We need a six-rotor crop spraying drone for contractors who treat small and steep fields where a tractor can't go. It has to lift a 25 L, 25 kg load and empty the tank in under 7 minutes of spraying, on one battery. It must use the pack our customers already own: 51.8 V, 22 Ah, 7.4 kg, 174 wide x 238 long x 117 mm high, with its handle and socket on one end. Aim for 25.65 kg with that pack and an empty tank, 6.3 kW from the pack when hovering full, and 211 N of thrust from each rotor at full power. It should hold its own height over the crop, notice what's ahead and give the pilot a picture.

They work from a van. Ready to fly it must fit a 3 m landing square, and packed it must stand on 1.4 x 1.4 m of floor. One person packs it and changes the battery without tools, and nothing may drop hard on their hands. They fill from a can, so I want an opening of at least 80 mm. It gets sprayed with pesticide and fertiliser, hosed down every evening, and landed badly; count on 2 g with a full tank.

We'll build 500 a year. Parts and assembly should stay under 4,000 dollars without the battery. We're a small drone assembler with a metal and plastics shop; we buy motors and electronics. We can't lay up or machine carbon fibre, and there's no money for large steel moulds.

**Design reasoning**

**What the field and the van ask for**

The empty target plus 25 kg is 50.65 kg, or 497 N. My sum of the pieces comes out heavier, at an estimated 29.4 kg empty, so I size for 54.4 kg, or 534 N. Six rotors at 211 N give 1,266 N, 2.4 times that weight. The load cases are:
- full thrust on an arm
- a 2 g landing with a full tank
- an arm's own weight while it is packed

**1. Propellers as large as the van allows**

The rotors stand 930 mm from the centre and from each other. Propellers of 864 mm leave 66 mm between discs and span 2.73 m. The 3 m square would take 956 mm, with rotors at 1,022 mm. The hinges would then move out by 92 mm to keep the packed arms 23 mm off the floor, and the packed width would grow to 1,414 mm. That is too wide.

**2. Arms that fold down**

Folded level, an arm would lie along the side of the hexagon. Its rotor is 478 mm from the hinge and the next hinge only 452 mm away, so they would collide. I put a level pin 34 mm below each arm's axis, and the arms hang down. The lamp guard stops 23 mm above the floor: 576 - 478 - 75.

Thrust presses the butting faces together above the pin. The moment is 211 N x 0.478 m = 101 N m. With contact about 55 mm above the pin, the pin takes 1.8 kN.

A bought index plunger with a tapered pin locks each arm, takes up play and needs no adjustment. Friction washers brake the fold, and a falling arm brings 10.5 J. At 8 N m they would absorb 12.5 J over 90 degrees, but wet or worn linings can lose a third of their grip, and the 8.4 J left wouldn't stop the arm. So twelve disc springs press them with 3.3 kN, which gives 16 N m. Linings that are both worn and wet keep 16 x 2/3 x 2/3 = 7.1 N m and absorb 11.2 J. The price is a firmer pull: raising an arm takes up to 16 + 10.5 = 26.5 N m, or 55 N at its motor. On a front or rear arm that is 55 N x 1.045 m = 57 N m about the far ends of the skids. Without its battery the aircraft holds against it with only 22 x 9.81 x 0.24 = 52 N m and can tip; with it, 69 N m. So the battery is strapped in first, and plugged in only when all arms are locked.

**3. Aluminium inside, bought carbon outside**

The outer tube is 40 x 37 mm carbon, bought cut and drilled. At 138 g it saves about 107 g an arm over the same tube in aluminium. The inner arm needs threads and a square root, so it is extruded 6061-T6, turned round towards the hinge. Its thinnest bare section sees 118 N m / 1,566 mm3 = 75 MPa.

**4. Two thin plates for the centre**

At its outer screws an arm brings 211 N x 0.755 m = 159 N m. A single 4 mm plate, bending over 100 mm of width, would see about 600 MPa. Two 2 mm plates with mid-planes 52 mm apart take the moment as 3.1 kN in their own planes. Spring pins and screws carry it across. Pillars tie each leg socket to both plates.

**5. Tank low, battery in its saddle**

A battery behind the tank would sit about 300 mm off centre and shift the empty aircraft's balance by 7.4 x 300 / 29.4 = 75 mm. I lay it in a saddle on top of the tank, 11 mm from the centre. With the strap open it slides out rearward over 5 mm stops, with 11 mm to spare under the hoops.

The tank is rotationally moulded HDPE with a 3 mm wall. It resists the chemicals, and its mould is far cheaper than a blow mould of this size. Its bolts pass through steel sleeves with 2 mm of room all round, because a moulded tank shrinks unevenly.

**6. Rotor drive**

| | Needed | Provided |
|---|---|---|
| Hover, full | 7.9 x 89 / 211 = 3.3 N m | 4 N m continuous |
| Full thrust | 7.9 N m | 8 N m peak |
| Current at peak | 8 / 0.087 = 92 A | 120 A controller |

The motor drives directly. Its lower 6001 bearing is bonded and takes the thrust; the upper one floats on a wave spring. Each blade pulls about 4 kN at 3,950 rpm. A 10 mm steel sleeve through both hub plates carries it at 4,000 / (2 x 4 x 10) = 50 MPa, and the screw inside carries no shear. Unloaded on a full pack, the motors could reach 58.8 x 110 = 6,500 rpm, while the blades are sold for 4,500, so the controllers are set to cap the speed at 4,500. There a blade pulls 5.2 kN, or 65 MPa at the sleeve.

**7. Spray under the rotors**

Four arms carry a folding boom with two nozzles each, so the downwash takes the drops into the crop. A 4 L/min pump gives 0.5 L/min a tip and empties the tank in 6.3 minutes. The hose is 10 mm at the pump, 8 mm along the arms and 6 mm at the nozzles.

**8. Leads, sensors and water**

- Battery leads are 25 mm2, arm leads 6 mm2 and phase leads 4 mm2. Arm leads run inside the tubes, with 60 mm of slack for the fold.
- Grommets, a gasket and a sealed plug keep most of the wash out of the body, and 3 mm drains let out the rest.
- The height radar looks down from under the tank, between the skids. The obstacle radar stands on a stalk inside a front leg. Lamps and a camera sit in the nose.

**How each family is made**

- **Canopy and lower shell:** vacuum-formed ABS, 1.7 mm. This avoids large steel moulds; the shapes need draft, and openings are cut afterwards.
- **Hinge halves, controller cases, leg sockets, tank brackets:** die-cast A380. At 2,000 to 3,000 a year of each, a small die pays. They get draft, and their fits are machined.
- **Motor mounts, boom forks, pillars:** sawn extrusions, with the section doing most of the work.
- **Centre plates, root pads, hub plates, tray, hoops, pump bracket:** laser-cut aluminium; the hoops and pump bracket are then bent.
- **Motor shafts and caps, pin and pivot sleeves:** turned.
- **Crossbars, skid tees, runners, nose, lens, filler neck and cap:** small injection mouldings.
- **Legs and skids:** sawn 20 x 1.5 mm tube.
- **Bought:** frameless motors, controllers, blades, carbon tubes, bearings, pump, nozzles, radars, avionics, plungers, fasteners.

Aluminium is anodised or painted where it meets the wash, except that the model gives motor mounts, case lids, motor bases and caps and the radar stalk no coating yet. They need clear anodising.

**Assembly and service**

1. Fit sockets, pillars, posts and the power board to the bottom plate.
2. Build each arm with its motor and propeller, and on four of them a boom; set it on its pins, screw it and plug it in.
3. Close the top plate, access cover and lower shell.
4. Fit legs and skids.
5. Fit out the tank on the bench, hang it between the legs, then add hoops, battery and hoses.
6. Fit the obstacle radar, then the canopy with its nose.

To pack, fold the blades, turn each crossbar across its arm and fold its boom, then release the arm's lock. A boom fork bridges its motor mount's slit, so its screws are slackened before the mount is pinched again.

**Check against the brief**

| Target | Verdict |
|---|---|
| 25 L, 25 kg | To be tested: fill the first tank, then fly it full |
| Empty in 7 minutes | To be tested: 6.3 minutes if the pump gives its rated 4 L/min at the nozzles' 2.2 bar |
| One battery a tank | To be tested; even at 7.0 kW, 6.3 minutes take about 730 of 1,140 Wh |
| 25.65 kg empty | Missed: about 29.4 kg |
| 6.3 kW hover | To be tested, and at risk: 4.2 kW ideal / 6.3 kW asks for 67% from propeller, motor and controller together |
| 211 N a rotor | To be tested on a stand, and at risk: 7.9 of 8 N m leaves 1%. If the propeller asks for more, the motor must be stronger |
| Customers' own pack | Size met: 192 mm of saddle for its width, 239 mm between the stops, 16 mm free above. Not shown: that its socket takes our plug and that it gives 420 A at full thrust; its data sheet must tell |
| Height, obstacles, picture | To be tested; two radars and a camera are fitted |
| 3 m square | Met: 2.73 m |
| 1.4 x 1.4 m packed | Met: about 1.23 x 1.18 m with blade holders on |
| No tools, no hard drop | Folding and battery change need none. Hard drop: to be tested with linings both worn and wet, which absorb 11.2 J against a fall of 10.5 J |
| 80 mm opening | Met: 89.7 mm |
| 2 g landing | To be tested; a leg sees about 120 MPa if all four share the load. On one skid that doubles to 240 MPa, against a yield of 276, so a thicker leg wall has to be worked out. The cast sockets need a drop test |
| Chemicals and washing | To be tested; solvents can crack the ABS shells and polycarbonate lenses, so a soak must settle their plastics |
| 4,000 dollars | Not costed: a priced parts list with assembly times is still to be made; formed shells, a rotationally moulded tank and six like arms serve it |

Part of the extra mass is the price of aluminium plates and inner arms, which our shop can make. Before release 3.75 kg must come out of the 22 kg that aren't the pack; a weight list has to show where, and at what cost. The model doesn't have this saving yet. At 25.65 kg the hover would ask for 60% instead of 67%. One more limit remains. There is no stop button: the handset disarms, and the battery plug isolates. But nobody should reach for the plug under turning rotors, so a way to stop them when the radio link fails stays open until it is worked out.

design.py (build123d, millimetres) builds the pieces and their assembly, and ends with product, the parts list, where each made piece names the folder of its shop programs. Its other words: bodies: what moves as one, the first standing still; joins: how the copies of a body hold; joints: a tree, each at 0 in the pose drawn; stops: copies that meet at the end of a range; cables: drawn only; order: each copy with the way it comes from, and how far; show: about six seconds of the product at work; beside: lies by the product; carries: the load of its use; yearly: how many are made in a year; spec: the ratings, loads, sizes and flows of such a product; drives: what moves each axis; tools: tool points with their payload; balances: it walks, flies, swims or balances. Part 1 of 4:

FILE: design.py
"""Six-rotor crop spraying drone, 25 L. The nose points to -y."""

import functools
import math

from build123d import *


# ---------------------------------------------------------------- sizes: layout
DIAGONAL = 1860
ROTOR_R = DIAGONAL / 2
ARM_Z = 610  # arm axes over the floor; heights in the body and the arms count from here
AZIMUTHS = (0, 60, 120, 180, 240, 300)
HINGE_R = 452
CLEAR = {3: 3.4, 4: 4.5, 5: 5.5, 6: 6.6}  # clearance holes
PITCH = {3: 0.5, 4: 0.7, 5: 0.8, 6: 1.0, 10: 1.0}  # M10 x 1 is a fine thread

# ---------------------------------------------------------------- sizes: shells
BODY_R, BODY_FACE = 192, 42  # the face that an arm leaves by: its distance and half width
NOSE_Y, NOSE_FACE = 198, 22
SEAM_Z, SEAM_GAP, SHELL_DRAFT, SHELL_CORNER = -24, 0.9, 3, 16
CANOPY_WALL, RIDGE = 1.7, (5, 20, 2.5)  # the ridge: half width at the nose and at the crown, height
HOOD_STEP, SHOULDER_STEP, CANOPY_REACH = 7, 15, 205
# y, crown, hood's half width and edge, shoulder's inner height, half width and outer height, wing's inner and outer height
CANOPY_ROWS = [(-206, 31, 73, 38, 31, 96, 30, 25, 22), (-180, 45, 76, 49, 41, 102, 39, 30, 24), (-150, 55, 80, 56, 46, 113, 43, 33, 25),
               (-90, 66, 86, 64, 53, 140, 49, 37, 27), (-30, 71, 94, 69, 57, 156, 52, 40, 27), (10, 72, 118, 68, 57, 158, 52, 40, 27),
               (50, 71, 124, 67, 55, 156, 50, 39, 27), (110, 64, 112, 61, 51, 138, 47, 36, 26), (160, 53, 90, 52, 44, 112, 42, 32, 24),
               (206, 36, 74, 37, 31, 96, 30, 25, 22)]
BELLY_WALL, BELLY_KNEE, BELLY_Z, BELLY_SLOPE = 1.7, -36, -53.7, 45
LEG_NOTCH = (124, 34)  # where the notch for a leg begins in x, and its width
GROMMET, GROMMET_GRIP, GROMMET_T, GROMMET_R = 48, 39.6, 6, 1.5
NOTCH_CUTTER, NOTCH_OFF = 50, 7  # the disc that cuts the canopy's notches, and how far its axis stays off the wall
CANOPY_SCREW_Z = 11
GASKET_T, GASKET_INSET = 1.5, (0.2, 9)  # foam, squeezed to the seam's gap

# ---------------------------------------------------------------- sizes: arms
TUBE_D, TUBE_BORE = 40, 37
ROOT_R, ROOT_SQUARE, ROOT_CORNER = 110, 40, 6  # the root inside the body
BLEND, BLEND_D = (200, 370), (52, 39.8)  # the inner arm is turned from square to round between these, to a glue line of 0.15 in its sleeve
SLEEVE_D, SLEEVE_L, BUTT_T, BUTT_BORE = 47, 50, 5, 32
SLEEVE_BORE = {-1: 40.1, 1: 40.4}  # the inner half's, and the outer's, with a glue line of 0.2 round the carbon tube
GUIDE_T = 1.5  # the lead guide's flange keeps the tube's cut end off the casting
SLEEVE_BAND = (48, 14)  # round the outer half at its butt: diameter, length
SLEEVE_SCREWS = (28, 42)  # top screw and side screws, from the butt face
ROOT_ROWS, ROOT_BOLT, ROOT_PIN = (117, 175), 11.5, (4, 12, 7.5)  # rows of screws into an arm, their half spacing; spring pins: diameter, length, beside a row
ROOT_PAD = (7, 11.5, 16.5, 3)  # between an arm and each plate: before and behind a row, half width at the rows and between them
DECK_Z, PLATE_T, COVER_T, HATCH_R = 25, 2, 1.5, 86  # the plates' inner faces lie this far from the arm axes
DRAIN_D, DRAIN_AT = 3, (100, 20)  # in the bottom plate, by each arm
BLOCK = (12, 20, 16)  # canopy blocks: wide, high, long
PIN_Z, PIN_D, PIN_L, KNUCKLE_R = -34, 6, 45, 10
BUSH_D, BUSH_L, BUSH_BOSS = 8, 20, 12  # the bush stands 0.5 out of each lug, and centres a friction washer
INNER_LUG, OUTER_LUG = (12, 18.5), (3, 9.5)  # across the arm
LUG_STOCK, LAND_Z = 0.45, -23.8  # the lugs are milled flat up to this height
# The fold's brake: a friction washer is bonded to each side of the outer half and rubs on a hardened plate that is pinned to the inner half, so that nothing drags the pin or its nut.
# The nut seats on the pin's shoulder. Three nested fours of disc springs, squeezed by 1.2, press with 3.3 kN through a sleeve in the near lug: 16 N m.
# Linings both worn and wet keep 7.1 N m, or 11.2 J against the arm's fall of 10.5 J
FRICTION_WASHER, SPRING_PACK, PIN_WASHER = (8.1, 20, 1), (6.2, 18, 9.9), (5.3, 10, 1)  # bore, outside, thickness
BRAKE_T, BRAKE_BORE, BRAKE_TAIL, BRAKE_FLOAT = INNER_LUG[0] - OUTER_LUG[1] - FRICTION_WASHER[2], 6.2, 3.8, 0.3  # the near plate floats clear of its lug
BRAKE_PIN, BRAKE_PIN_AT = (3, 8), (-11.5, 6)  # diameter, length; x and z from the hinge pin
PIN_HEAD_Y = INNER_LUG[1] + SPRING_PACK[2] - PIN_L
PIN_SLEEVE = (6.05, 11.96, -PIN_HEAD_Y - INNER_LUG[0])  # bore, outside, length
STOP_Z, HEEL = -23.6, (5, 11)  # the pad under the inner half, and how far below the pin the heel bears on it
RIB_OUT, RIB_W, CAST_DRAFT = 26.5, 9, 1
LOCK_X, LOCK_PAD, TONGUE = -10, 26.5, (28, 36.5, 18, 19)  # tongue: underside, top, width, reach
TONGUE_NECK, TONGUE_FILLET = 6.8, 1.2
# The lock is a cam-action index plunger. Its spring keeps a pin of 1 : 6 taper wedged on the outer flank of a seat, which takes up the play and carries the arm's weight, 160 N a g.
# Half a turn of the lever, with 8 N, draws the pin to a rest notch: a lever that points inboard and lies low is locked
LOCK_D, LOCK_PIN, LOCK_TAPER, LOCK_STROKE, LOCK_OPEN, LOCK_DRAW = 10, 6, 1 / 6, 5, 180, 0.1
LOCK_STUD, LOCK_TIP, LOCK_LEVER = 8, 13, (24, 20)  # thread and pin under the collar; the lever's length and rise
LOCK_SEAT, SEAT_FLANGE, SEAT_GLUE = (9, 6), (12, 1), 0.2  # diameter and length of shank and flange; the seat is bonded with the arm open and the pin in it

# ---------------------------------------------------------------- sizes: propulsion, from the rotor axis and the arm axis
MOUNT_X, MOUNT_R, MOUNT_TRIM, TUBE_END = (-33, 45), 23, 27, 30
MOUNT_FLANGE, MOUNT_TOP, MOUNT_FOOT, MOUNT_LUG, MOUNT_SLIT = (33, 4), 24, (16, -37, 4), 7.5, 2
PINCH_X, PINCH_Z, SIDE_SCREWS = (-8, 8), -27.5, (8, 38)
MOUNT_SLOTS, SLOT_W, SLOT_CUTTER, SLOT_Y = (-14, 22), 3, 40, 37
LEAD_X, LEAD_HOLE, PHASE_X, PHASE_HOLE = -12, 25, 29.5, 20  # the lead hole passes an XT90 plug, and the phase hole the motor's plugs
PHASE_PITCH, PHASE_JACKS, PHASE_PLUG, BULLET = 5, (-64, 14), (18, 8, 6.5), (5.5, 8)  # in the grommet; x and pitch of the sockets under the controller; a plug's body and pin
MOTOR_LEAD, PHASE_LEAD, THROTTLE_LEAD, BATTERY_LEAD = 5.5, 4.5, 2.5, 10.5  # over the insulation of 6, 4 and 25 mm2
ARM_LEADS = [(3, -2, MOTOR_LEAD), (-3, -2, MOTOR_LEAD), (0, 4, THROTTLE_LEAD)]  # in a grommet: x, y, diameter
BASE_VENTS = (33.5, [(0, 22), (32, 12), (90, 22), (158, 22)])  # in the motor base, to each side: radius; angle, diameter; the phase leads go through the first
BASE_BEVEL = (8, 2.5)  # under the base's rim: width, height
MOTOR_SCREWS = [(x, y) for x in (-20, 20) for y in (-27.5, 27.5)]
CASE_PLAN = [(-86, -34, 6), (28, -34, 6), (46, -14, 6), (46, 14, 6), (28, 34, 6), (-86, 34, 6)]
LID_T, CASE_TOP, CASE_WALL, CASE_ROOF, PILOT_D = 1, 48, 1.8, 2, 34
BELL_D, BASE_D, BASE_TOP, TOWER_D = 104, 94, 55, 36
BEARING = (12, 28, 8, 17.1)  # 6001: bore, outside, width, inner ring
BEARING_Z, STATOR_D, STATOR_Z, BAND_Z, IRON_D = (52, 72), 96, (60, 76), (58, 79), 101
CAP_RIM, CAP_CROWN, CAP_UNDER, CAP_SPIGOT, HUB_Z = 84.8, 86, 83, 2.5, 95
VENTS, VENT_Z, VENT_H, VENT_CUTTER, VENT_R = 12, 80.2, 2, 32, 62.5
SHAFT_HEAD, SHAFT_SHORT = (16, 3), 0.3  # the shaft ends short, so that its screw clamps the inner rings
BEARING_SPACER = (12.1, 16, BEARING_Z[1] - BEARING_Z[0] - BEARING[2])  # bore, outside, length
WAVE_SPRING = (22, 27.5, 1, 0.2)  # under the upper bearing's outer ring, which floats: bore, outside, room, squeeze
HUB_D, HUB_T, HUB_CIRCLE, WASHER_T = 34, 4, 25, 1
LENS_D, LENS_L, LENS_SPIGOT, LENS_WALL, LENS_FLUTES, LENS_SEAT = 44, 15, 12, 2, 12, -2
LENS_RING = (9, 12, 0.6)  # on its face: radii, height
GUARD = (-38, 30)  # under the lens: how far it hangs, and how far its ribs reach
ROTOR_ANGLES = (88, 93, 87, 92, 82, 98)

# ---------------------------------------------------------------- sizes: booms, from the motor mount's foot
FORK_L, FORK_T, FORK_DEEP, FORK_PITCH = 42, 3, 26, (34, 8.5)
FORK_SCREWS = [(i * FORK_PITCH[0] / 2, j * FORK_PITCH[1] / 2) for i in (-1, 1) for j in (-1, 1)]
# The fork lies across the mount's slit, whose jaws close and tip as the pinch screws get their 1 N m: its screws follow them in slots, and its top falls to each toe
FORK_TRAVEL, FORK_FALL = MOUNT_SLIT / 2, 0.2
KNUCKLE, KNUCKLE_END, KNUCKLE_MITRE, BOOM_PIVOT, BOOM_HOLE = 20, -48, 27, -18, 4.1
STEM_D, STEM_WALL, STEM_TOP, BAR_Z = 16, 1.5, -12, -175
GROOVE, STEM_END = (1.1, 0.4), BAR_Z - 3.5  # for DIN 471 16 x 1 circlips under and over the crossbar
BAR_HALF, BAR_DROP, BAR_DEEP, BAR_W, BAR_WALL = 98, 32, 15, 17, 2.5
BAR_HUB, BAR_EYE, BAR_SCREW_Z, BAR_BOSS = (23, 41), (19, 16, 12.2), 26, (4.5, 19)
GROOVE_Z = (BAR_Z - GROOVE[0], BAR_Z + BAR_HUB[1] + 0.1)
BAR_SLIT, BAR_PINCH = 2, 15  # the hub is a pinch clamp: its slit, and the bolt from the axis
BOOM_TURN = {0: 180, 180: 0, 240: 110, 300: 70}

# ---------------------------------------------------------------- sizes: battery, fittings and electronics
BATTERY, BATTERY_Y, BATTERY_SOCKET = (174, 238, 117), -11, 82  # its socket is so high on the rear face
BATTERY_HANDLE = (110, 34, 12, 42)  # on the rear face: width, reach, bar, height
TRAY_T, STRAP_W, STRAP_T = 1.5, 25, 1.2
RUNNER, RUNNER_WALL, RUNNER_SEAT = (14, 5.5), 2.5, 1.5  # width, height; its screws' heads lie 1.8 under the battery
SCREW_FLANGE, RUNNER_POCKET = (9.4, 0.8), 10  # ISO 7380-2 M4, which bridges a slot: diameter, thickness; the width of its pocket
TRAY_SLOT, FRONT_TRAVEL, REAR_TRAVEL = 4.8, 2, 5  # slots for the tank's shrinkage: their width in the tray, and how far the screws can move in them
RUNNER_HEEL, RUNNER_PLAY = (5, 13), 0.5  # the stops' height and the rear one's length; the battery's play at each
HOOP_W, HOOP_T, HOOP_HALF, HOOP_FOOT, HOOP_CLEAR = 20, 2, 113, (185, 205), 16
HAT_W, HAT_T, HAT_HALF, HAT_DROP, HAT_END, HAT_SCREW = 24, 3, 55, 37, 104, 96
NECK_D, NECK_H, NECK_WALL, NECK_PITCH, SEAL_T, SEAL_SQUEEZE = 122, 22, 5, 4, 3, 1
NECK_THREAD, CAP_THREAD = NECK_D - 0.4, NECK_D + 0.4  # major diameters as cut: 0.8 of play for warmth and for a neck that isn't round
NECK_SPIGOT = 9  # it goes into the tank, and holds the neck on the lathe
NECK_FLANGE, NECK_RELIEF = 0.4, (116.4, 2.5, 7.5)  # under the thread: diameter, from, to
NECK_LEAD, NECK_STOCK = 2.4, 0.5  # the chamfer that starts the thread and narrows the rim, which is faced
CAP_H, CAP_WALL, CAP_SKIRT, CAP_LOBES, CAP_BUTTON = 23, 2.5, 2.4, 12, (3, 2.2)  # the button on its top: height, wall
VALVE_D, VALVE_STEM, VENT_HOLE, VENT_CIRCLE = 9.5, 2, 1.2, 5.6  # an umbrella valve under the button lets air in and no liquid out
NOSE_W, NOSE_H, NOSE_L, NOSE_WALL, LAMP_X, LAMP_D, CAMERA_D = 103, 40, 20, 2, 32, 22, 12
NOSE_TABS = (15, 10, 6, 3)  # on the housing's top: from the middle, width, height, length
BOARD_R, BOARD_T, BOARD_POST, BOARD_SCREWS = 70, 2.4, 6, (30, 150, 210, 330)
SOCKET_PINS, LEAD_PADS = (45, 5.45, 3.8), (7.5, 7.5)  # the sockets' pins: radius, half pitch, hole; the battery leads: half pitch, hole
FC_JACK = (46.5, 0, 150)  # where the flight controller plugs into the board: x, y, turned by
XT90, SOCKET_R, PLUG_IN, PLUG_L = (22, 11), 42, 8, 18  # the XT90 plug's section
COMPASS_Y, NOSE_SOCKET, NOSE_PLUG = -152, (55, -10), (18, 8, 12)  # the compass lies as far from the battery leads as the canopy lets it

# ---------------------------------------------------------------- sizes: propeller
BLADE_PIVOT, BLADE_ROOT_T, BLADE_ROOT_R, BLADE_HOLE = 35, 10, 15.5, 10.1
# from the pivot: station, leading edge, chord, height of the leading edge, pitch angle, thickness
BLADE_ROWS = [(16, 15, 30, 0, 0, 9.8), (30, 16, 34, 1, 7, 9), (60, 19, 58, 4, 18, 8), (92, 23, 78, 6, 20, 7.6), (130, 24, 79, 7, 17.5, 7.2),
              (200, 21, 69, 6, 13, 6), (270, 17, 58, 6, 10, 4.8), (340, 13, 47, 6, 8, 3.6), (397, 8, 37, 6, 7, 2.4)]
BLADE_EDGE, BLADE_CAMBER = 0.7, 0.03
BLADE_FOIL = ((0, 0), (0.08, 0.68), (0.25, 1), (0.5, 0.74), (0.78, 0.27), (1, 0))  # along the chord, and how thick it is there: its mass lies at 40 %
# Foam holders keep the stowed blades on their arms in transport, and are off for flight
BLADE_STOW, HOLDER_T, HOLDER_GRIP, HOLDER_MOUTH, HOLDER_Y = 84, 10, 39, 30, 520
HOLDER_SLOT = (86, 6, 17.5, 50, 15.5, 103)  # length, width, pitch; each blade's axis from the arm's, the slot's middle behind it and over the arm
HOLDER_TOP = HOLDER_SLOT[5] + 26

# ---------------------------------------------------------------- sizes: landing gear
LEG_D, LEG_WALL, LEG_Y, LEG_SPLAY = 20, 1.5, 84, 18
SKID_X, SKID_Z, SKID_L = 330, 18, 480
FOAM_L, SOCKET_D, SOCKET_BORE, SOCKET_L, FLANGE_T = 136, 27, 20.25, 50, 5
SOCKET_SCREWS = [(-7, -19), (-7, 19), (-22, 0)]
PILLAR_BOSS, PILLAR_WEB = 8, 1.5  # the pillar over each socket
SOCKET_BOLT, BRACKET_L, BRACKET_BOLT = 40, 26, 16  # down the leg from each piece's level face
TEE_HALF, TEE_HIGH, TEE_FLOOR, TEE_BOLT = 20, 56, 13, 38
RADAR, RADAR_T, RADAR_OUT, SADDLE_T, RADAR_Z = 62, 28, 92, 2, 196
LEAD_IN = 0.6  # chamfers at the mouths of bores

# ---------------------------------------------------------------- sizes: tank
TANK_WALL, TANK_ROUND, TANK_EDGE, BELT_Z = 3, 14, 6, 326
TANK_TOP, TANK_FALL, TANK_BOTTOM = (-150, 431), 6, 165
# the belt line from nose to tail inside the rounding: corner, and how far the next facet leans above and below it
TANK_BELT = [((0, -222), 32, 44), ((62, -222), 30, 44), ((146, -180), 27, 33), ((172, -120), 25, 17), ((172, 145), 42, 17), ((115, 238), 48, 17), ((0, 238), 0, 0)]
TANK_CHIN = (-130, 206, 26)  # a flatter facet leads from the front down to the bottom: y, z, slope
TANK_SHOULDER = (110, 405, 23)  # the top falls away behind the battery: y, z, slope
FILLER_AT, FILLER_TILT = (0, -208, 404), 8  # the pad that carries the neck
TOWER_HALF, TOWER_KNEE, TOWER_FOOT, TOWER_UNDER = 69, 318, 266, 42
SADDLE_Z, SADDLE_HALF, SADDLE_FRONT, SADDLE_SLOPE = 390, 96, -134, 42
TRAY_RISE = 2  # the tray stands on four low bosses, so that the strap passes under it
LUG_X, LUG_W, LUG_FLARE, LUG_Z, LUG_BOLT, LUG_HOLE = 212, 30, 50, (316, 342), 196, 12
LUG_SLEEVE = (5.6, 8, LUG_Z[1] - LUG_Z[0])  # takes the bolt's force, and leaves 2 mm all round for the tank's shrinkage
OUTLET_Y, OUTLET_D, OUTLET_L, OUTLET_BORE = 20, 36, 18, 25
FILLER_BORE = 96
INSERT_D, INSERT_L = 5, 6  # M4 brass inserts in closed bosses
INSERT_CORE, PILOT_CORE = (INSERT_D, INSERT_L + 2), (4, INSERT_L + 3)  # their holes as moulded, to size or to be drilled out: diameter, depth
TRAY_X, TRAY_FRONT, TRAY_REAR = 70, -105, 75
TRAY_SCREWS = [(x, y) for x in (-TRAY_X, TRAY_X) for y in (TRAY_FRONT, TRAY_REAR)]
PUMP_Y, PUMP_SCREW = -208, 43
PUMP_SCREW_Y, PUMP_LINE_Y = 6, -7  # the pump's screws stand behind the line of its hoses, where a key reaches them
GROUND_RADAR_Y, GROUND_RADAR_EARS = 160, [(39, 20), (-39, -20)]  # under the tank, midway between the skids, with nothing in its beam
LEVEL_SCREW = (22, 110)
TIE_R, HOSE_D, LEG_TEE_Z, BOOM_TEE = (374, 750), 8, 480, (18.5, 26)

# ---------------------------------------------------------------- helpers
BASE, HANG = (Align.CENTER, Align.CENTER, Align.MIN), (Align.CENTER, Align.CENTER, Align.MAX)


def sin(a):
    return math.sin(math.radians(a))


def cos(a):
    return math.cos(math.radians(a))


def tan(a):
    return math.tan(math.radians(a))


def turned(x, y, a):
    return x * cos(a) - y * sin(a), x * sin(a) + y * cos(a)


def aim(at, way):
    """The place at a point whose z points along a way."""
    return Plane(origin=at, z_dir=way).location


def both_sides(half):
    """A closed outline from its right half."""
    return [*half, *((-p[0], *p[1:]) for p in reversed(half) if p[0])]


def outline(corners, r=0):
    """A face through corners (x, y) or (x, y, radius), anticlockwise."""
    corners = [(c[0], c[1], c[2] if len(c) > 2 else r) for c in corners]
    if sum(a[0] * b[1] - a[1] * b[0] for a, b in zip(corners, corners[1:] + corners[:1])) < 0:
        corners.reverse()
    stops, edges = [], []
    for k, (x, y, radius) in enumerate(corners):
        here = Vector(x, y)
        back, on = ((Vector(*corners[i % len(corners)][:2]) - here).normalized() for i in (k - 1, k + 1))
        half = back.get_angle(on) / 2
        if radius:
            reach = radius / tan(half)
            stops.append((here + back * reach, here + (back + on).normalized() * (radius / sin(half) - radius), here + on * reach))
        else:
            stops.append((here, None, here))
    for (a, middle, b), (c, _, _) in zip(stops, stops[1:] + stops[:1]):
        if middle is not None:
            edges.append(Edge.make_three_point_arc(a, middle, b))
        if (c - b).length > 1e-6:
            edges.append(Edge.make_line(b, c))
    return Face(Wire(edges))


def inset(corners, by):
    """The corners of an anticlockwise outline moved inward."""
    out = []
    for k, c in enumerate(corners):
        here = Vector(*c[:2])
        a, b = (here - Vector(*corners[k - 1][:2])).normalized(), (Vector(*corners[(k + 1) % len(corners)][:2]) - here).normalized()
        moved = here + Vector(-a.Y - b.Y, a.X + b.X) * (by / (1 + a.dot(b)))
        out.append((moved.X, moved.Y, *((max(c[2] - by * math.copysign(1, a.cross(b).Z), 0.5) if c[2] else 0,) if len(c) > 2 else ())))
    return out


def resampled(rows, count):
    """Rows at even steps, on curves that pass through the given ones and never overshoot them."""
    rates = [[(v - u) / (b[0] - a[0]) for u, v in zip(a, b)] for a, b in zip(rows, rows[1:])]
    slopes = [rates[0], *([2 * p * q / (p + q) if p * q > 0 else 0 for p, q in zip(a, b)] for a, b in zip(rates, rates[1:])), rates[-1]]
    out = []
    for i in range(count):
        x = rows[0][0] + (rows[-1][0] - rows[0][0]) * i / (count - 1)
        k = max(j for j in range(len(rows) - 1) if rows[j][0] <= x + 1e-9)
        h = rows[k + 1][0] - rows[k][0]
        t = (x - rows[k][0]) / h
        out.append([(1 + 2 * t) * (1 - t) ** 2 * a + t * (1 - t) ** 2 * h * p + t * t * (3 - 2 * t) * b + t * t * (t - 1) * h * q
                    for a, b, p, q in zip(rows[k], rows[k + 1], slopes[k], slopes[k + 1])])
    return out


def lofted(faces, ruled=False):
    return Solid.make_loft([f.outer_wire() for f in faces], ruled)


def drafted(corners, z0, z1, draft, plane=Plane.XY):
    """An anticlockwise outline at z0 that leans inward on its way to z1."""
    return lofted([plane.offset(z0) * outline(corners), plane.offset(z1) * outline(inset(corners, abs(z1 - z0) * tan(draft)))], True)


def box_corners(x0, x1, y0, y1, r=0):
    return [(x0, y0, r), (x1, y0, r), (x1, y1, r), (x0, y1, r)]


def spun(profile):
    """A profile of (radius, z) revolved about z."""
    return Solid.revolve(Plane.XZ * outline(profile), 360, Axis.Z)


def rod(at, way, d, length, d_end=None):
    plane = Plane(origin=at, z_dir=way)
    return Solid.make_cone(d / 2, d_end / 2, length, plane) if d_end else Solid.make_cylinder(d / 2, length, plane)


def hole(at, way, d, depth, tap=0, ream=False, sink=0):
    """A drilled hole; with tap, the length of its thread; with sink, the chamfer at its mouth."""
    return dict(at=tuple(at), way=tuple(Vector(way).normalized()), d=d, depth=depth, tap=tap, ream=ream, sink=sink)


def drilled(holes):
    """The room that holes take: threads at their major diameter, with the tap drill's hole and point beyond."""
    rooms = []
    for h in holes:
        r = (h["d"] - PITCH[h["d"]] * bool(h["tap"] and h["tap"] < h["depth"])) / 2 if h["tap"] else h["d"] / 2
        mouth = [(r + h["sink"], 0), (r, h["sink"])] if h["sink"] else [(r, 0)]
        thread = [(h["d"] / 2, 0), (h["d"] / 2, h["tap"]), (r, h["tap"])] if r < h["d"] / 2 else mouth
        rooms.append(spun([(0, 0), *thread, (r, h["depth"]), (0, h["depth"] + r / tan(59))]).moved(aim(h["at"], h["way"])))
    return rooms


def threads(holes):
    return [{"male": False, "d": h["d"], "pitch": PITCH[h["d"]], "from": h["at"], "to": tuple(Vector(h["at"]) + Vector(h["way"]) * min(h["tap"], h["depth"]))} for h in holes if h["tap"]]


# ---------------------------------------------------------------- shells
def body_plan(by=0):
    """The body's outline at the seam, or so far inside it."""
    half = [(NOSE_FACE, -NOSE_Y), *(turned(BODY_R, side * BODY_FACE, a) for a in (-60, 0, 60) for side in (-1, 1)), (NOSE_FACE, NOSE_Y)]
    return inset([(x, y, SHELL_CORNER) for x, y in both_sides(half)], by)


def canopy_screws():
    """Where each screw meets the canopy's outside, and the wall's outward normal."""
    plan, out = body_plan((CANOPY_SCREW_Z - SEAM_Z) * tan(SHELL_DRAFT)), []
    for k in range(0, len(plan) - 1):
        a, b = Vector(*plan[k][:2]), Vector(*plan[k + 1][:2])
        if k % 8 in (0, 2, 4, 6):
            along = (b - a).normalized()
            out.append(((a + b) / 2 + (0, 0, CANOPY_SCREW_Z), Vector(along.Y * cos(SHELL_DRAFT), -along.X * cos(SHELL_DRAFT), sin(SHELL_DRAFT))))
    return out


@functools.cache
def canopy_body(wall=0.0, low=SEAM_Z):
    """The canopy as a solid, or the room inside it: a raised hood, two shoulders and two wings, cut to the body's outline."""
    sections = []
    for y, crown, hood, hood_z, inner, shoulder, outer, wing, edge in resampled(CANOPY_ROWS, 11):
        ridge = RIDGE[1] - (RIDGE[1] - RIDGE[0]) * abs(y) / CANOPY_ROWS[-1][0]
        half = [(CANOPY_REACH, -90), (CANOPY_REACH, edge), (shoulder + SHOULDER_STEP, wing), (shoulder, outer), (hood + HOOD_STEP, inner), (hood, hood_z), (ridge, crown), (0, crown + RIDGE[2])]
        sections.append(Plane.XZ.offset(-y) * outline(inset(both_sides(half), wall)))
    with BuildPart() as body:
        add(drafted(body_plan(wall + (low - SEAM_Z) * tan(SHELL_DRAFT)), low, 90, SHELL_DRAFT))
        add(lofted(sections), mode=Mode.INTERSECT)
    return body.part


NOSE_Z, NOSE_SCREW, NOSE_SCREW_Z, NOSE_LEAD = -19, 14, 8, 8
NOSE_PLANE = Plane(origin=(0, -NOSE_Y + (NOSE_Z - SEAM_Z) * tan(SHELL_DRAFT), NOSE_Z), x_dir=(1, 0, 0), z_dir=(0, -cos(SHELL_DRAFT), sin(SHELL_DRAFT)))
CANOPY_HOLES = [*(hole(at + normal, -normal, CLEAR[3], 5) for at, normal in canopy_screws()),
                *(hole(NOSE_PLANE.from_local_coords((x, NOSE_SCREW_Z, 1)), -NOSE_PLANE.z_dir, d, 5) for x, d in ((-NOSE_SCREW, CLEAR[3]), (0, NOSE_LEAD), (NOSE_SCREW, CLEAR[3])))]


def make_canopy():
    with BuildPart() as canopy:
        add(canopy_body())
        add(canopy_body(CANOPY_WALL, SEAM_Z - 10), mode=Mode.SUBTRACT)
        disc = Face(Wire.make_circle(NOTCH_CUTTER / 2, Plane((BODY_R + NOTCH_OFF, 0, SEAM_Z))))
        notch = Solid.extrude(disc, (-GROMMET * tan(SHELL_DRAFT), 0, GROMMET))  # for an arm's grommet
        add([notch.rotate(Axis.Z, a) for a in AZIMUTHS], mode=Mode.SUBTRACT)
        add(drilled(CANOPY_HOLES), mode=Mode.SUBTRACT)
    return canopy.part


@functools.cache
def belly_body(wall=0.0, high=SEAM_Z - SEAM_GAP):
    """The lower shell as a solid, or the room inside it."""
    knee = (SEAM_Z - BELLY_KNEE) * tan(SHELL_DRAFT)
    side = inset([(-90, BELLY_Z), (-knee - (BELLY_KNEE - BELLY_Z) * tan(BELLY_SLOPE), BELLY_Z), (-knee, BELLY_KNEE), (50 * tan(SHELL_DRAFT), SEAM_Z + 50), (-90, SEAM_Z + 50)], wall)
    levels = [side[1], side[2], ((high - SEAM_Z) * tan(SHELL_DRAFT) - wall, high)]
    return lofted([Plane.XY.offset(z) * outline([(x, y, SHELL_CORNER - wall) for x, y, _ in body_plan(-out)]) for out, z in levels], True)


POST_R = 112  # spacer posts between the arms
POSTS = [turned(POST_R, 0, a + 30) for a in AZIMUTHS]
LEAD_HOLES = [(0, 62, 36), (0, -135, 30)]  # for the battery leads with their plug, and for the plug of the tank's harness: x, y, diameter
BATTERY_LEADS = [(side * LEAD_PADS[0], 0, BATTERY_LEAD) for side in (1, -1)]  # in their holes: x, y, diameter
SMALL_LEADS = [(0, 2, 4), (3.5, 0, 2.5), (2, -3, 3), (-1.5, -3, 3), (-3.5, 0, 2.5)]  # pump, flow meter, two radars, level sensor
HARNESS_HOLE, HARNESS_TOP, HARNESS_END = 21, 12, -46  # for an SP21 panel socket, and how far it and its plug reach


def make_lower_shell():
    with BuildPart() as shell:
        add(belly_body())
        add(belly_body(BELLY_WALL, SEAM_Z + 10), mode=Mode.SUBTRACT)
        with BuildSketch(Plane.XY.offset(SEAM_Z)):
            with GridLocations(2 * LEG_NOTCH[0] + 100, 2 * LEG_Y, 2, 2):
                SlotOverall(100, LEG_NOTCH[1])
            with Locations(*POSTS):
                Circle(CLEAR[3] / 2)
            for x, y, d in LEAD_HOLES:
                with Locations((x, y)):
                    Circle(d / 2)
        extrude(amount=-50, mode=Mode.SUBTRACT)
    return shell.part


# ---------------------------------------------------------------- tank
def faceted(facets, grow):
    """The block behind all facets (point, outward normal), grown with round edges."""
    block = Solid.make_box(1200, 1200, 1200, Plane((-600, -600, -300)))
    for at, normal in facets:
        block = block.split(Plane(origin=at, z_dir=normal), Keep.BOTTOM)
    return block.offset_3d([], grow, kind=Kind.ARC)


def leaning(at, azimuth, rise, back=0):
    """A facet through a point, or so far behind it, whose normal has that azimuth and rises by that angle."""
    normal = Vector(cos(azimuth) * cos(rise), sin(azimuth) * cos(rise), sin(rise))
    return Vector(at) - normal * back, normal


FILLER_PLANE = Plane(origin=FILLER_AT, x_dir=(1, 0, 0), z_dir=(0, -sin(FILLER_TILT), cos(FILLER_TILT)))
CORED_INSERTS = [*(((x, y, SADDLE_Z + TRAY_RISE), (0, 0, -1)) for x, y in TRAY_SCREWS), ((*LEVEL_SCREW, TANK_BOTTOM), (0, 0, 1))]
# Pump and height radar are sold with round holes, so each one's pair is drilled to its pitch after the tank has shrunk
DRILLED_INSERTS = [*(((x, PUMP_Y + PUMP_SCREW_Y, TOWER_FOOT), (0, 0, 1)) for x in (-PUMP_SCREW, PUMP_SCREW)), *(((x, GROUND_RADAR_Y + y, TANK_BOTTOM), (0, 0, 1)) for x, y in GROUND_RADAR_EARS)]
TANK_INSERTS = CORED_INSERTS + DRILLED_INSERTS
INSERT_HOLES = [hole(at, way, INSERT_D, INSERT_L + 1) for at, way in DRILLED_INSERTS]


@functools.cache
def tank_body(wall=0.0):
    """The tank as a solid, or the room inside it."""
    r = TANK_ROUND
    hull = [leaning((0, *TANK_TOP), 90, 90 - TANK_FALL, r), leaning(FILLER_AT, -90, 90 - FILLER_TILT, r), leaning((0, 0, TANK_BOTTOM), 0, -90, r),
            leaning((0, *TANK_CHIN[:2]), -90, TANK_CHIN[2] - 90, r), leaning((0, *TANK_SHOULDER[:2]), 90, 90 - TANK_SHOULDER[2], r)]
    for (a, above, below), (b, _, _) in zip(TANK_BELT, TANK_BELT[1:]):
        azimuth = math.degrees(math.atan2(a[0] - b[0], b[1] - a[1]))
        for side in (1, -1) if a[1] != b[1] else (1,):
            hull += [leaning((side * a[0], a[1], BELT_Z), azimuth if side > 0 else 180 - azimuth, rise) for rise in (above, -below)]
    e = TANK_EDGE
    tower = inset(box_corners(-TOWER_HALF, TOWER_HALF, FILLER_AT[1] - TOWER_HALF, SADDLE_FRONT - 12, 0), wall)
    tower = [(x, y, (TOWER_HALF - 8 if y < FILLER_AT[1] else 10) - wall) for x, y, _ in tower]
    saddle = [leaning((0, 0, SADDLE_Z), 0, -90, 6), leaning((0, SADDLE_FRONT, SADDLE_Z), -90, -4, 6),
              *(leaning((side * SADDLE_HALF, 0, SADDLE_Z), 90 - side * 90, -SADDLE_SLOPE, 6) for side in (1, -1))]
    with BuildPart() as nose:  # the filler tower stands out of the front slope
        add(lofted([Plane.XY.offset(z) * outline(inset(tower, abs(z - BELT_Z) * tan(1.5))) for z in (TOWER_FOOT + wall, BELT_Z, 440)], True))
        split(bisect_by=FILLER_PLANE.offset(-wall), keep=Keep.BOTTOM)
        at, normal = leaning((0, FILLER_AT[1] - TOWER_HALF, TOWER_KNEE), -90, -TOWER_UNDER, wall)
        split(bisect_by=Plane(origin=at, z_dir=normal), keep=Keep.BOTTOM)
        fillet([edge for face in nose.faces() if abs(face.normal_at().Z) > 0.5 for edge in face.edges()], e - wall)
    shell, seat = faceted(hull, r - wall), faceted(saddle, 6 + wall)
    with BuildPart() as tank:
        add(shell)
        add(seat, mode=Mode.SUBTRACT)
        fillet([edge for edge in tank.edges() if all(solid.shell().distance_to(edge @ 0.5) < 0.01 for solid in (shell, seat))], e - wall)
        add(nose.part)
        for side in (1, -1):  # lugs, flared into the belt
            for y in (-LEG_Y, LEG_Y):
                lug = [leaning((0, 0, LUG_Z[0]), 0, -90, e), leaning((0, 0, LUG_Z[1]), 0, 90, e), leaning((side * (LUG_X - 55), 0, 0), 90 + 90 * side, 0, e)]
                for rise in (2, -2):
                    lug += [leaning((side * LUG_X, y + k * LUG_W / 2, BELT_Z), 90 - side * (90 - k * LUG_FLARE), rise, e) for k in (-1, 0, 1)]
                add(faceted(lug, e - wall))
        for x, y in TRAY_SCREWS:
            add(spun([(0, -1), (22 - wall / 3, -1), (13 - wall / 3, TRAY_RISE, 6), (0, TRAY_RISE)]).moved(Pos(x, y, SADDLE_Z - wall)))
        blend, bore, low, high = 1 + wall / 3, LUG_HOLE / 2 + wall, LUG_Z[0] + wall, LUG_Z[1] - wall  # sleeves for the bolts, and closed bosses for the inserts
        sleeve = spun([(0, low - 1), (bore + blend, low - 1), (bore + blend, low), (bore, low, blend), (bore, high, blend), (bore + blend, high), (bore + blend, high + 1), (0, high + 1)])
        add([sleeve.moved(Pos(x, y, 0)) for x in (-LUG_BOLT, LUG_BOLT) for y in (-LEG_Y, LEG_Y)], mode=Mode.SUBTRACT)
        for places, (d, depth) in ((CORED_INSERTS, INSERT_CORE), (DRILLED_INSERTS, PILOT_CORE)):
            r, deep, foot = d / 2 + wall, depth + wall, 0.6 * wall
            boss = [(0, -1), (r + foot + 0.1, -1), (r + foot + 0.1, wall), (r, wall, foot), (r, deep, 1.45 * wall), (0, deep)]
            add([spun(boss).moved(aim(at, way)) for at, way in places], mode=Mode.SUBTRACT)
    return tank.part


def make_tank():
    with BuildPart() as tank:
        add(tank_body())
        add(tank_body(TANK_WALL), mode=Mode.SUBTRACT)
        add(rod(FILLER_PLANE.offset(1).origin, -FILLER_PLANE.z_dir, FILLER_BORE, TANK_WALL + 3), mode=Mode.SUBTRACT)
        add(rod((0, OUTLET_Y, TANK_BOTTOM), (0, 0, 1), OUTLET_BORE, TANK_WALL + 2), mode=Mode.SUBTRACT)
        add(drilled(INSERT_HOLES), mode=Mode.SUBTRACT)
    return tank.part


# ---------------------------------------------------------------- inner arm
ARM_END, ARM_CHAMFER = HINGE_R - BUTT_T - 0.5, 0.5  # clear of the sleeve's floor, for spare glue
ROOT_SCREWS = [(r, y) for r in ROOT_ROWS for y in (-ROOT_BOLT, ROOT_BOLT)]
ROOT_PINS = [(ROOT_ROWS[0] + ROOT_PIN[2], ROOT_BOLT), (ROOT_ROWS[1] - ROOT_PIN[2], -ROOT_BOLT)]  # they key the arm's moment into the plates


def arm_face():
    """The extruded section: a rounded square with a round bore, whose solid corners take the screws."""
    half = ROOT_SQUARE / 2
    return outline(box_corners(-half, half, -half, half, ROOT_CORNER)) - Face(Wire.make_circle(TUBE_BORE / 2))


def sleeve_holes(butt, way):
    """Holes in a tube for the tips of a hinge half's three screws."""
    places = [(SLEEVE_SCREWS[0], 90, 4.2), (SLEEVE_SCREWS[1], 0, 3.2), (SLEEVE_SCREWS[1], 180, 3.2)]
    return [hole((butt + way * x, *turned(TUBE_D / 2 + 1, 0, a)), (0, *turned(-1, 0, a)), d, 7) for x, a, d in places]


INNER_ARM_HOLES = [*sleeve_holes(HINGE_R, -1),
                   *(hole((x, side * y, side * ROOT_SQUARE / 2), (0, 0, -side), 4, 10, tap=10) for x, y in ROOT_SCREWS for side in (1, -1)),
                   *(hole((x, side * y, side * ROOT_SQUARE / 2), (0, 0, -side), ROOT_PIN[0], 9) for x, y in ROOT_PINS for side in (1, -1))]


def make_inner_arm():
    big, small = (d / 2 for d in BLEND_D)
    with BuildPart() as arm:
        extrude(Plane.YZ.offset(ROOT_R) * arm_face(), ARM_END - ROOT_R, dir=(1, 0, 0))
        with BuildSketch():
            add(outline([(ROOT_R, 0), (ROOT_R, big), (BLEND[0], big), (BLEND[1], small), (ARM_END - ARM_CHAMFER, small), (ARM_END, small - ARM_CHAMFER), (ARM_END, 0)]))
        revolve(axis=Axis.X, mode=Mode.INTERSECT)
        add(drilled(INNER_ARM_HOLES), mode=Mode.SUBTRACT)
    return arm.part


ROOT_PAD_T = DECK_Z - ROOT_SQUARE / 2
ROOT_PAD_HOLES = [hole((x, y, ROOT_PAD_T), (0, 0, -1), d, ROOT_PAD_T + 2) for d, centres in ((CLEAR[4], ROOT_SCREWS), (ROOT_PIN[0], ROOT_PINS)) for x, y in centres]


def root_pad_face():
    (near, far), (before, behind, wide, waist) = ROOT_ROWS, ROOT_PAD
    half = [(near - before, wide), (near + behind, wide), (near + behind, waist), (far - behind, waist), (far - behind, wide), (far + before, wide)]
    return outline([*half, *((x, -y) for x, y in reversed(half))], 2)


def make_root_pad():
    with BuildPart() as pad:
        extrude(root_pad_face(), ROOT_PAD_T, dir=(0, 0, 1))
        add(drilled(ROOT_PAD_HOLES), mode=Mode.SUBTRACT)
    return pad.part


# ---------------------------------------------------------------- blades
def blade_lines(row, hand):
    """Points on the camber line from the leading edge back, each with half the thickness there."""
    x, lead, chord, high, angle, thick = row
    blunt = min(max((BLADE_ROWS[2][0] - x) / (BLADE_ROWS[2][0] - BLADE_ROWS[0][0]), 0), 1) ** 2
    edge = BLADE_EDGE + (thick * 0.5 - BLADE_EDGE) * blunt
    return [(Vector(x, hand * (lead - chord * u), high - chord * u * tan(angle) + (1 - blunt) * BLADE_CAMBER * chord * 4 * u * (1 - u)),
             (edge + (thick - edge) * (full + (1 - full) * blunt * min(4 * u, 4 - 4 * u, 1))) / 2)
            for u, full in BLADE_FOIL]


def blade_section(row, hand):
    top, under = ([p + (0, 0, side * half) for p, half in blade_lines(row, hand)] for side in (1, -1))
    steps = [u for u, _ in BLADE_FOIL]
    return Wire([Edge.make_spline(top, parameters=steps), Edge.make_line(top[-1], under[-1]), Edge.make_spline(under, parameters=steps), Edge.make_line(under[0], top[0])])


def blade(hand):
    """Hand 1 turns anticlockwise seen from above. The eye is the bore of a steel bush that is moulded in."""
    r, neck = BLADE_ROOT_R, BLADE_ROWS[0][0]
    with BuildPart() as part:
        add(Solid.make_loft([blade_section(row, hand) for row in resampled(BLADE_ROWS, 25)]))
        with BuildSketch():
            add(outline([(-r, -r, r - 1), (neck + 1, -r, 1), (neck + 1, r, 1), (-r, r, r - 1)]))
        extrude(amount=BLADE_ROOT_T / 2, both=True)
        Cylinder(BLADE_HOLE / 2, 20, mode=Mode.SUBTRACT)
    return part.part


def make_blade_ccw():
    return blade(1)


def make_blade_cw():
    with BuildPart() as part:
        add(mirror(blade(1), Plane.XZ, mode=Mode.PRIVATE))
    return part.part


def make_blade_holder():
    """It clips on the outer tube; the two blades, folded inward, go through its slots. Turned over, it fits the other hand."""
    long, wide, pitch, apart, behind, high = HOLDER_SLOT
    left, right, foot = behind - apart - long / 2 - 10, behind + apart + long / 2 + 10, TUBE_D / 2 + 12
    with BuildPart() as holder:
        with BuildSketch():
            add(outline([(-foot, -18), (foot, -18), (foot, 45), (right, high - 30), (right, HOLDER_TOP), (left, HOLDER_TOP), (left, high - 10), (-foot, 55)], 6))
            Circle(HOLDER_GRIP / 2, mode=Mode.SUBTRACT)
            Rectangle(HOLDER_MOUTH, foot, align=(Align.CENTER, Align.MAX), mode=Mode.SUBTRACT)
            with Locations((behind - apart, high), (behind + apart, high)):
                SlotOverall(long, wide, rotation=-pitch, mode=Mode.SUBTRACT)
        extrude(amount=HOLDER_T)
    return holder.part


# ---------------------------------------------------------------- centre frame
def leg_x(z):
    return SKID_X - (z - SKID_Z) * tan(LEG_SPLAY)


LEG_TOP = ARM_Z - DECK_Z - PLATE_T
ARM_BOLTS = [turned(x, y, a) for a in AZIMUTHS for x, y in ROOT_SCREWS]
DRAINS = [turned(*DRAIN_AT, a) for a in AZIMUTHS]
SOCKET_BOLTS = [(side * (leg_x(LEG_TOP) + x), y + dy) for side in (1, -1) for y in (-LEG_Y, LEG_Y) for x, dy in SOCKET_SCREWS]
BOARD_POSTS = [turned(BOARD_R, 0, a) for a in BOARD_SCREWS]
BLOCK_SCREW, HATCH_LEAD = -12, (0, -20, 16)


def block_places():
    """Each canopy block: its origin is where the screw enters, its x points outward."""
    return [Plane(origin=at - normal * CANOPY_WALL, x_dir=(normal.X, normal.Y, 0), z_dir=(0, 0, 1)).location for at, normal in canopy_screws()]


def plate(face, thickness, *patterns):
    """A flat piece with round holes; each pattern is (diameter, centres)."""
    with BuildPart() as part:
        with BuildSketch():
            add(face)
            for d, centres in patterns:
                with Locations(*centres):
                    Circle(d / 2, mode=Mode.SUBTRACT)
        extrude(amount=thickness)
    return part.part


def hexagon(corner, r):
    return outline([turned(corner, 0, a + 30) for a in AZIMUTHS], r)


def pin_holes(side):
    """In the top (1) or the bottom (-1) plate, for the arms' spring pins; each has a lead-in on the arms' side."""
    return [hole((*turned(x, side * y, a), PLATE_T * (side < 0)), (0, 0, side), ROOT_PIN[0] + 0.1, PLATE_T + 1, sink=0.3) for a in AZIMUTHS for x, y in ROOT_PINS]


def bottom_blank():
    (*battery, wide), (*harness, _) = LEAD_HOLES
    return plate(outline(body_plan(4)), PLATE_T, (CLEAR[4], ARM_BOLTS + SOCKET_BOLTS), (CLEAR[3], POSTS + BOARD_POSTS), (DRAIN_D, DRAINS), (wide, [tuple(battery)]), (HARNESS_HOLE, [tuple(harness)]))


def top_blank():
    blocks = [tuple((place * Pos(BLOCK_SCREW, 0, 0)).position)[:2] for place in block_places()]
    return plate(outline(body_plan(10)) - hexagon(HATCH_R / cos(30), 20), PLATE_T, (CLEAR[4], ARM_BOLTS + SOCKET_BOLTS), (CLEAR[3], POSTS + blocks))


def make_bottom_plate():
    with BuildPart() as bottom:
        add(bottom_blank())
        add(drilled(pin_holes(-1)), mode=Mode.SUBTRACT)
    return bottom.part


def make_top_plate():
    with BuildPart() as top:
        add(top_blank())
        add(drilled(pin_holes(1)), mode=Mode.SUBTRACT)
    return top.part

PILLAR_HOLES = [hole((x, y, side * DECK_Z), (0, 0, -side), 4, 14, tap=11) for x, y in SOCKET_SCREWS for side in (1, -1)]


def pillar_face():
    """The extruded section: a boss at each of a leg socket's screws, on a T of webs."""
    (x, half), (toe, _), t = SOCKET_SCREWS[1], SOCKET_SCREWS[2], PILLAR_WEB / 2
    with BuildSketch() as section:
        add(outline([(x + t, -half, 0), (x + t, half, 0), (x - t, half, 0), (x - t, t, 2), (toe, t, 0), (toe, -t, 0), (x - t, -t, 2), (x - t, -half, 0)]))
        with Locations(*SOCKET_SCREWS):
            Circle(PILLAR_BOSS / 2)
    return section.sketch.face()


def make_leg_pillar():
    with BuildPart() as pillar:
        extrude(pillar_face(), DECK_Z, both=True)
        add(drilled(PILLAR_HOLES), mode=Mode.SUBTRACT)
    return pillar.part


def make_access_cover():
    return plate(hexagon(POST_R + 9, 10), COVER_T, (CLEAR[3], POSTS), (HATCH_LEAD[2], [HATCH_LEAD[:2]]))


BLOCK_TOP = DECK_Z - CANOPY_SCREW_Z + CANOPY_WALL * sin(SHELL_DRAFT)
BLOCK_HOLES = [hole((0, 0, 0), (-cos(SHELL_DRAFT), 0, -sin(SHELL_DRAFT)), 3, 10, tap=7.5), hole((BLOCK_SCREW, 0, BLOCK_TOP), (0, 0, -1), 3, 10, tap=7.5)]


def make_canopy_block():
    wide, high, long = BLOCK
    with BuildPart() as block:
        extrude(Plane.XZ * outline([(-long, BLOCK_TOP - high), *((-z * tan(SHELL_DRAFT), z) for z in (BLOCK_TOP - high, BLOCK_TOP)), (-long, BLOCK_TOP)]), wide / 2, both=True)
        add(drilled(BLOCK_HOLES), mode=Mode.SUBTRACT)
    return block.part


def grommet_face():
    grip = GROMMET_GRIP / 2
    return outline(box_corners(-GROMMET / 2, GROMMET / 2, -GROMMET / 2, GROMMET / 2, GROMMET_R)) - outline(box_corners(-grip, grip, -grip, grip, ROOT_CORNER))


def make_arm_grommet():
    return plate(grommet_face(), GROMMET_T)


def make_body_gasket():
    outside, inside = (outline(body_plan(by)) for by in GASKET_INSET)
    return plate(outside - inside, GASKET_T)


def make_power_board():
    pins = [turned(SOCKET_PINS[0], side * SOCKET_PINS[1], a) for a in AZIMUTHS for side in (1, -1)]
    return plate(hexagon(BOARD_R / cos(30), 12), BOARD_T, (3.2, BOARD_POSTS), (SOCKET_PINS[2], pins), (LEAD_PADS[1], [(side * LEAD_PADS[0], LEAD_HOLES[0][1]) for side in (1, -1)]))


# ---------------------------------------------------------------- nose module
def nose_plan(by=0):
    return inset(box_corners(-NOSE_W / 2, NOSE_W / 2, -NOSE_H / 2, NOSE_H / 2, NOSE_H / 2 - 2), by)


def nose_room():
    """The hollow of the nose housing, with its windows."""
    with BuildPart() as room:
        add(drafted(nose_plan(NOSE_WALL), 0, NOSE_L - NOSE_WALL, 3))
        fillet(room.edges().group_by(Axis.Z)[-1], 0.8)
        for x in (-NOSE_SCREW, NOSE_SCREW):
            add(rod((x, NOSE_SCREW_Z, 0), (0, 0, 1), 6, NOSE_L, 6.8), mode=Mode.SUBTRACT)
            add(rod((x, NOSE_SCREW_Z, 0), (0, 0, 1), 2.5, NOSE_L - NOSE_WALL - 1, 2.2))
        for x, d in ((-LAMP_X, LAMP_D), (0, CAMERA_D), (LAMP_X, LAMP_D)):
            add(rod((x, 0, NOSE_L - NOSE_WALL), (0, 0, 1), d, NOSE_WALL))
    return room.part


def make_nose_housing():
    with BuildPart() as housing:
        add(drafted(nose_plan(), 0, NOSE_L, 3))
        fillet(housing.edges().group_by(Axis.Z)[-1], 2.5)
        at, wide, high, long = NOSE_TABS
        for x in (-at, at):
            add(drafted([(x - wide / 2, NOSE_H / 2 - 1.5, 0), (x + wide / 2, NOSE_H / 2 - 1.5, 0), (x, NOSE_H / 2 + high, 1.2)], 0, long, 2))
        add(nose_room(), mode=Mode.SUBTRACT)
    return housing.part


# ---------------------------------------------------------------- arm hinge
def both_ways(y0, y1, reach):
    """A slab across y0 to y1 that thins to both sides of the die's parting."""
    lean = reach * tan(CAST_DRAFT * 1.5)
    return Solid.extrude(Plane.XY.offset(-60) * outline(both_sides([(0, y0), (reach, y0 + lean), (reach, y1 - lean), (0, y1)])), (0, 0, 120))


def bush_core():
    """The die's slide that cores the outer half for its bush."""
    return rod((0, -60, PIN_Z), (0, 1, 0), BUSH_D + 0.8, 75, BUSH_D - 1.8)


def lug_cuts(way):
    """What is milled off the lugs, across y, so that washers and plates bear on flat faces."""
    far = 30
    return [(-far, -OUTER_LUG[1]), (OUTER_LUG[1], far)] if way > 0 else [(-far, -INNER_LUG[1]), (-INNER_LUG[0] - BRAKE_FLOAT, INNER_LUG[0]), (INNER_LUG[1], far)]


def rib_out(x):
    return RIB_OUT - abs(x) * tan(CAST_DRAFT)


def hinge_holes(way):
    screws = [hole((way * x, *turned(RIB_OUT, 0, a)), (0, *turned(-1, 0, a)), d, 10, tap=10) for x, a, d in ((SLEEVE_SCREWS[0], 90, 4), (SLEEVE_SCREWS[1], 0, 3), (SLEEVE_SCREWS[1], 180, 3))]
    if way < 0:
        y0, y1 = INNER_LUG
        pin = [hole((0, y, PIN_Z), (0, 1, 0), d, y1 - y0 + 3, ream=True, sink=0.3) for y, d in ((-y1, round(PIN_SLEEVE[1])), (y0, PIN_D))]
        keys = [hole((BRAKE_PIN_AT[0], side * y1, PIN_Z + BRAKE_PIN_AT[1]), (0, -side, 0), BRAKE_PIN[0], y1 - y0 + 1) for side in (1, -1)]
        return [*screws, *pin, *keys, hole((LOCK_X - LOCK_DRAW, 0, LOCK_PAD), (0, 0, -1), LOCK_SEAT[0] + SEAT_GLUE, 9)]
    return [*screws, hole((0, -OUTER_LUG[1], PIN_Z), (0, 1, 0), BUSH_D, 2 * OUTER_LUG[1] + 3, ream=True, sink=0.3), hole((LOCK_X, 0, TONGUE[1]), (0, 0, -1), LOCK_D, 12, tap=12)]


def hinge_casting(way):
    """A hinge half as cast. Way -1 is the half on the inner arm, 1 the one that folds; the halves butt at x = 0."""
    along = lambda corners, x: drafted(corners, 0, x, CAST_DRAFT, Plane.YZ)
    r = KNUCKLE_R
    with BuildSketch(Plane.XZ) as knuckle:
        with Locations((0, PIN_Z)):
            Circle(r)
        add(outline([(0, -10), (way * 24, -10), (way * 24, -15), (way * r * cos(40), PIN_Z - r * sin(40)), (0, PIN_Z)]))
        if way > 0:  # the heel stops the fold at 90 degrees
            near, far = ((PIN_Z - STOP_Z - d * tan(CAST_DRAFT), PIN_Z - d) for d in HEEL)
            add(outline([(0, PIN_Z), (-r, PIN_Z), near, (*far, 0.6), (0, far[1] - 0.4), (r * cos(40), PIN_Z - r * sin(40))]))
    side = extrude(knuckle.sketch, 30, both=True, mode=Mode.PRIVATE)
    y0, y1 = (OUTER_LUG[0], OUTER_LUG[1] + LUG_STOCK) if way > 0 else (INNER_LUG[0] - LUG_STOCK, INNER_LUG[1] + LUG_STOCK)
    with BuildPart() as half:
        add(rod((0, 0, 0), (way, 0, 0), SLEEVE_D, SLEEVE_L, SLEEVE_D - 2 * SLEEVE_L * tan(CAST_DRAFT)))
        add(along(box_corners(-RIB_OUT, RIB_OUT, -RIB_W / 2, RIB_W / 2, 1.5), way * (SLEEVE_L - 2)))
        add(along(box_corners(-RIB_W / 2, RIB_W / 2, 0, RIB_OUT, 1.5), way * (SLEEVE_SCREWS[0] + 7)))
        add([side & both_ways(y0, y1, 30), side & both_ways(-y1, -y0, 30)])
        low, high, wide, reach = TONGUE
        if way > 0:
            add(along(box_corners(-wide / 2, wide / 2, low, high, 1.5), -reach))
            add(along(box_corners(-wide / 2, wide / 2, 18, high, 1.5), TONGUE_NECK))
            f = TONGUE_FILLET
            extrude(Plane.XZ * outline([(1, low - 2 * f, 0), (0, low - 2 * f, 0), (0, low, f), (-2 * f, low, 0), (-2 * f, low + 1, 0), (1, low + 1, 0)]), wide / 2 - 2, both=True)
            add(rod((0, 0, 0), (1, 0, 0), *SLEEVE_BAND, SLEEVE_BAND[0] - 2 * SLEEVE_BAND[1] * tan(CAST_DRAFT)))
            add(rod((0, -y0 - 1, PIN_Z), (0, 1, 0), BUSH_BOSS, 2 * y0 + 2))  # a boss carries the friction's force from lug to lug
            add(bush_core(), mode=Mode.SUBTRACT)
        else:
            add(along(box_corners(-wide / 2 - 1, wide / 2 + 1, 0, LOCK_PAD, 1.5), -reach))
            add(along(box_corners(-y0 - 2, y0 + 2, STOP_Z, 0, 1.5), -HEEL[1] - 1))
        add(rod((way * SLEEVE_L, 0, 0), (-way, 0, 0), SLEEVE_BORE[way] - 0.5, SLEEVE_L - BUTT_T - 0.4, SLEEVE_BORE[way] - 2.1), mode=Mode.SUBTRACT)
        add(rod((0, 0, 0), (way, 0, 0), BUTT_BORE, BUTT_T + 1, BUTT_BORE + 1), mode=Mode.SUBTRACT)
    return half.part


def hinge_half(way):
    r = SLEEVE_BORE[way] / 2
    with BuildPart() as half:
        add(hinge_casting(way))
        add(spun([(0, BUTT_T), (r, BUTT_T), (r, SLEEVE_L - 0.6), (r + 0.6, SLEEVE_L), (0, SLEEVE_L)]).moved(aim((0, 0, 0), (way, 0, 0))), mode=Mode.SUBTRACT)
        add([Solid.make_box(60, y1 - y0, 30, Plane((-30, y0, LAND_Z - 30))) for y0, y1 in lug_cuts(way)], mode=Mode.SUBTRACT)
        add(drilled(hinge_holes(way)), mode=Mode.SUBTRACT)
    return half.part


def make_inner_hinge_half():
    return hinge_half(-1)


def make_outer_hinge_half():
    return hinge_half(1)


def make_pin_sleeve():
    return sleeve(*PIN_SLEEVE)


BRAKE_HOLES = [hole((*at, BRAKE_T), (0, 0, -1), d, BRAKE_T + 2) for at, d in (((0, 0), BRAKE_BORE), (BRAKE_PIN_AT, BRAKE_PIN[0] + 0.2))]


def brake_face():
    """A disc with a tail for its pin."""
    way = math.degrees(math.atan2(BRAKE_PIN_AT[1], BRAKE_PIN_AT[0]))
    spread = math.degrees(math.acos((KNUCKLE_R - BRAKE_TAIL) / math.hypot(*BRAKE_PIN_AT)))
    disc = [Vector(*turned(KNUCKLE_R, 0, way + a)) for a in (spread, 180, -spread)]
    tail = [Vector(*turned(BRAKE_TAIL, 0, way + a)) + BRAKE_PIN_AT for a in (-spread, 0, spread)]
    return Face(Wire([Edge.make_three_point_arc(*disc), Edge.make_line(disc[2], tail[0]), Edge.make_three_point_arc(*tail), Edge.make_line(tail[2], disc[0])]))


def make_brake_plate():
    with BuildPart() as brake:
        extrude(brake_face(), BRAKE_T, dir=(0, 0, 1))
        add(drilled(BRAKE_HOLES), mode=Mode.SUBTRACT)
    return brake.part


LOCK_Z = TONGUE[1] - 0.05  # the plunger's collar, on the tongue's drafted top
SEAT_MOUTH = LOCK_PIN + 2 * LOCK_DRAW - (LOCK_Z - LOCK_STUD - LOCK_PAD - SEAT_FLANGE[1]) * LOCK_TAPER
SEAT_THROAT, SEAT_LEAD = SEAT_MOUTH - (LOCK_SEAT[1] + SEAT_FLANGE[1]) * LOCK_TAPER, 0.4


def make_lock_seat():
    (shank_d, long), (flange, high) = LOCK_SEAT, SEAT_FLANGE
    with BuildPart() as seat:
        add(spun([(SEAT_THROAT / 2, -long), (shank_d / 2 - 0.4, -long), (shank_d / 2, 0.4 - long), (shank_d / 2, 0), (flange / 2, 0), (flange / 2, high),
                  (SEAT_MOUTH / 2 + SEAT_LEAD, high), ((SEAT_MOUTH - SEAT_LEAD * LOCK_TAPER) / 2, high - SEAT_LEAD)]))
    return seat.part


# ---------------------------------------------------------------- motor mount and controller case
def mount_face():
    """The extruded section, across y and z: a sleeve for a 40 mm arm tube, a flange above and two pinch lugs with feet below."""
    (wide, thick), (toe, sole, foot) = MOUNT_FLANGE, MOUNT_FOOT
    with BuildSketch() as section:
        Circle(MOUNT_R)
        add(outline(both_sides([(14, 10, 0), (14, MOUNT_TOP - thick, 1.5), (wide, MOUNT_TOP - thick, 0.5), (wide, MOUNT_TOP, 0.5)])))
        add(outline(both_sides([(toe, sole, 0.5), (toe, sole + foot, 0.5), (MOUNT_LUG, sole + foot, 1), (MOUNT_LUG, -10, 0)])))
        Circle((TUBE_D + 0.1) / 2, mode=Mode.SUBTRACT)
    return section.sketch.face()
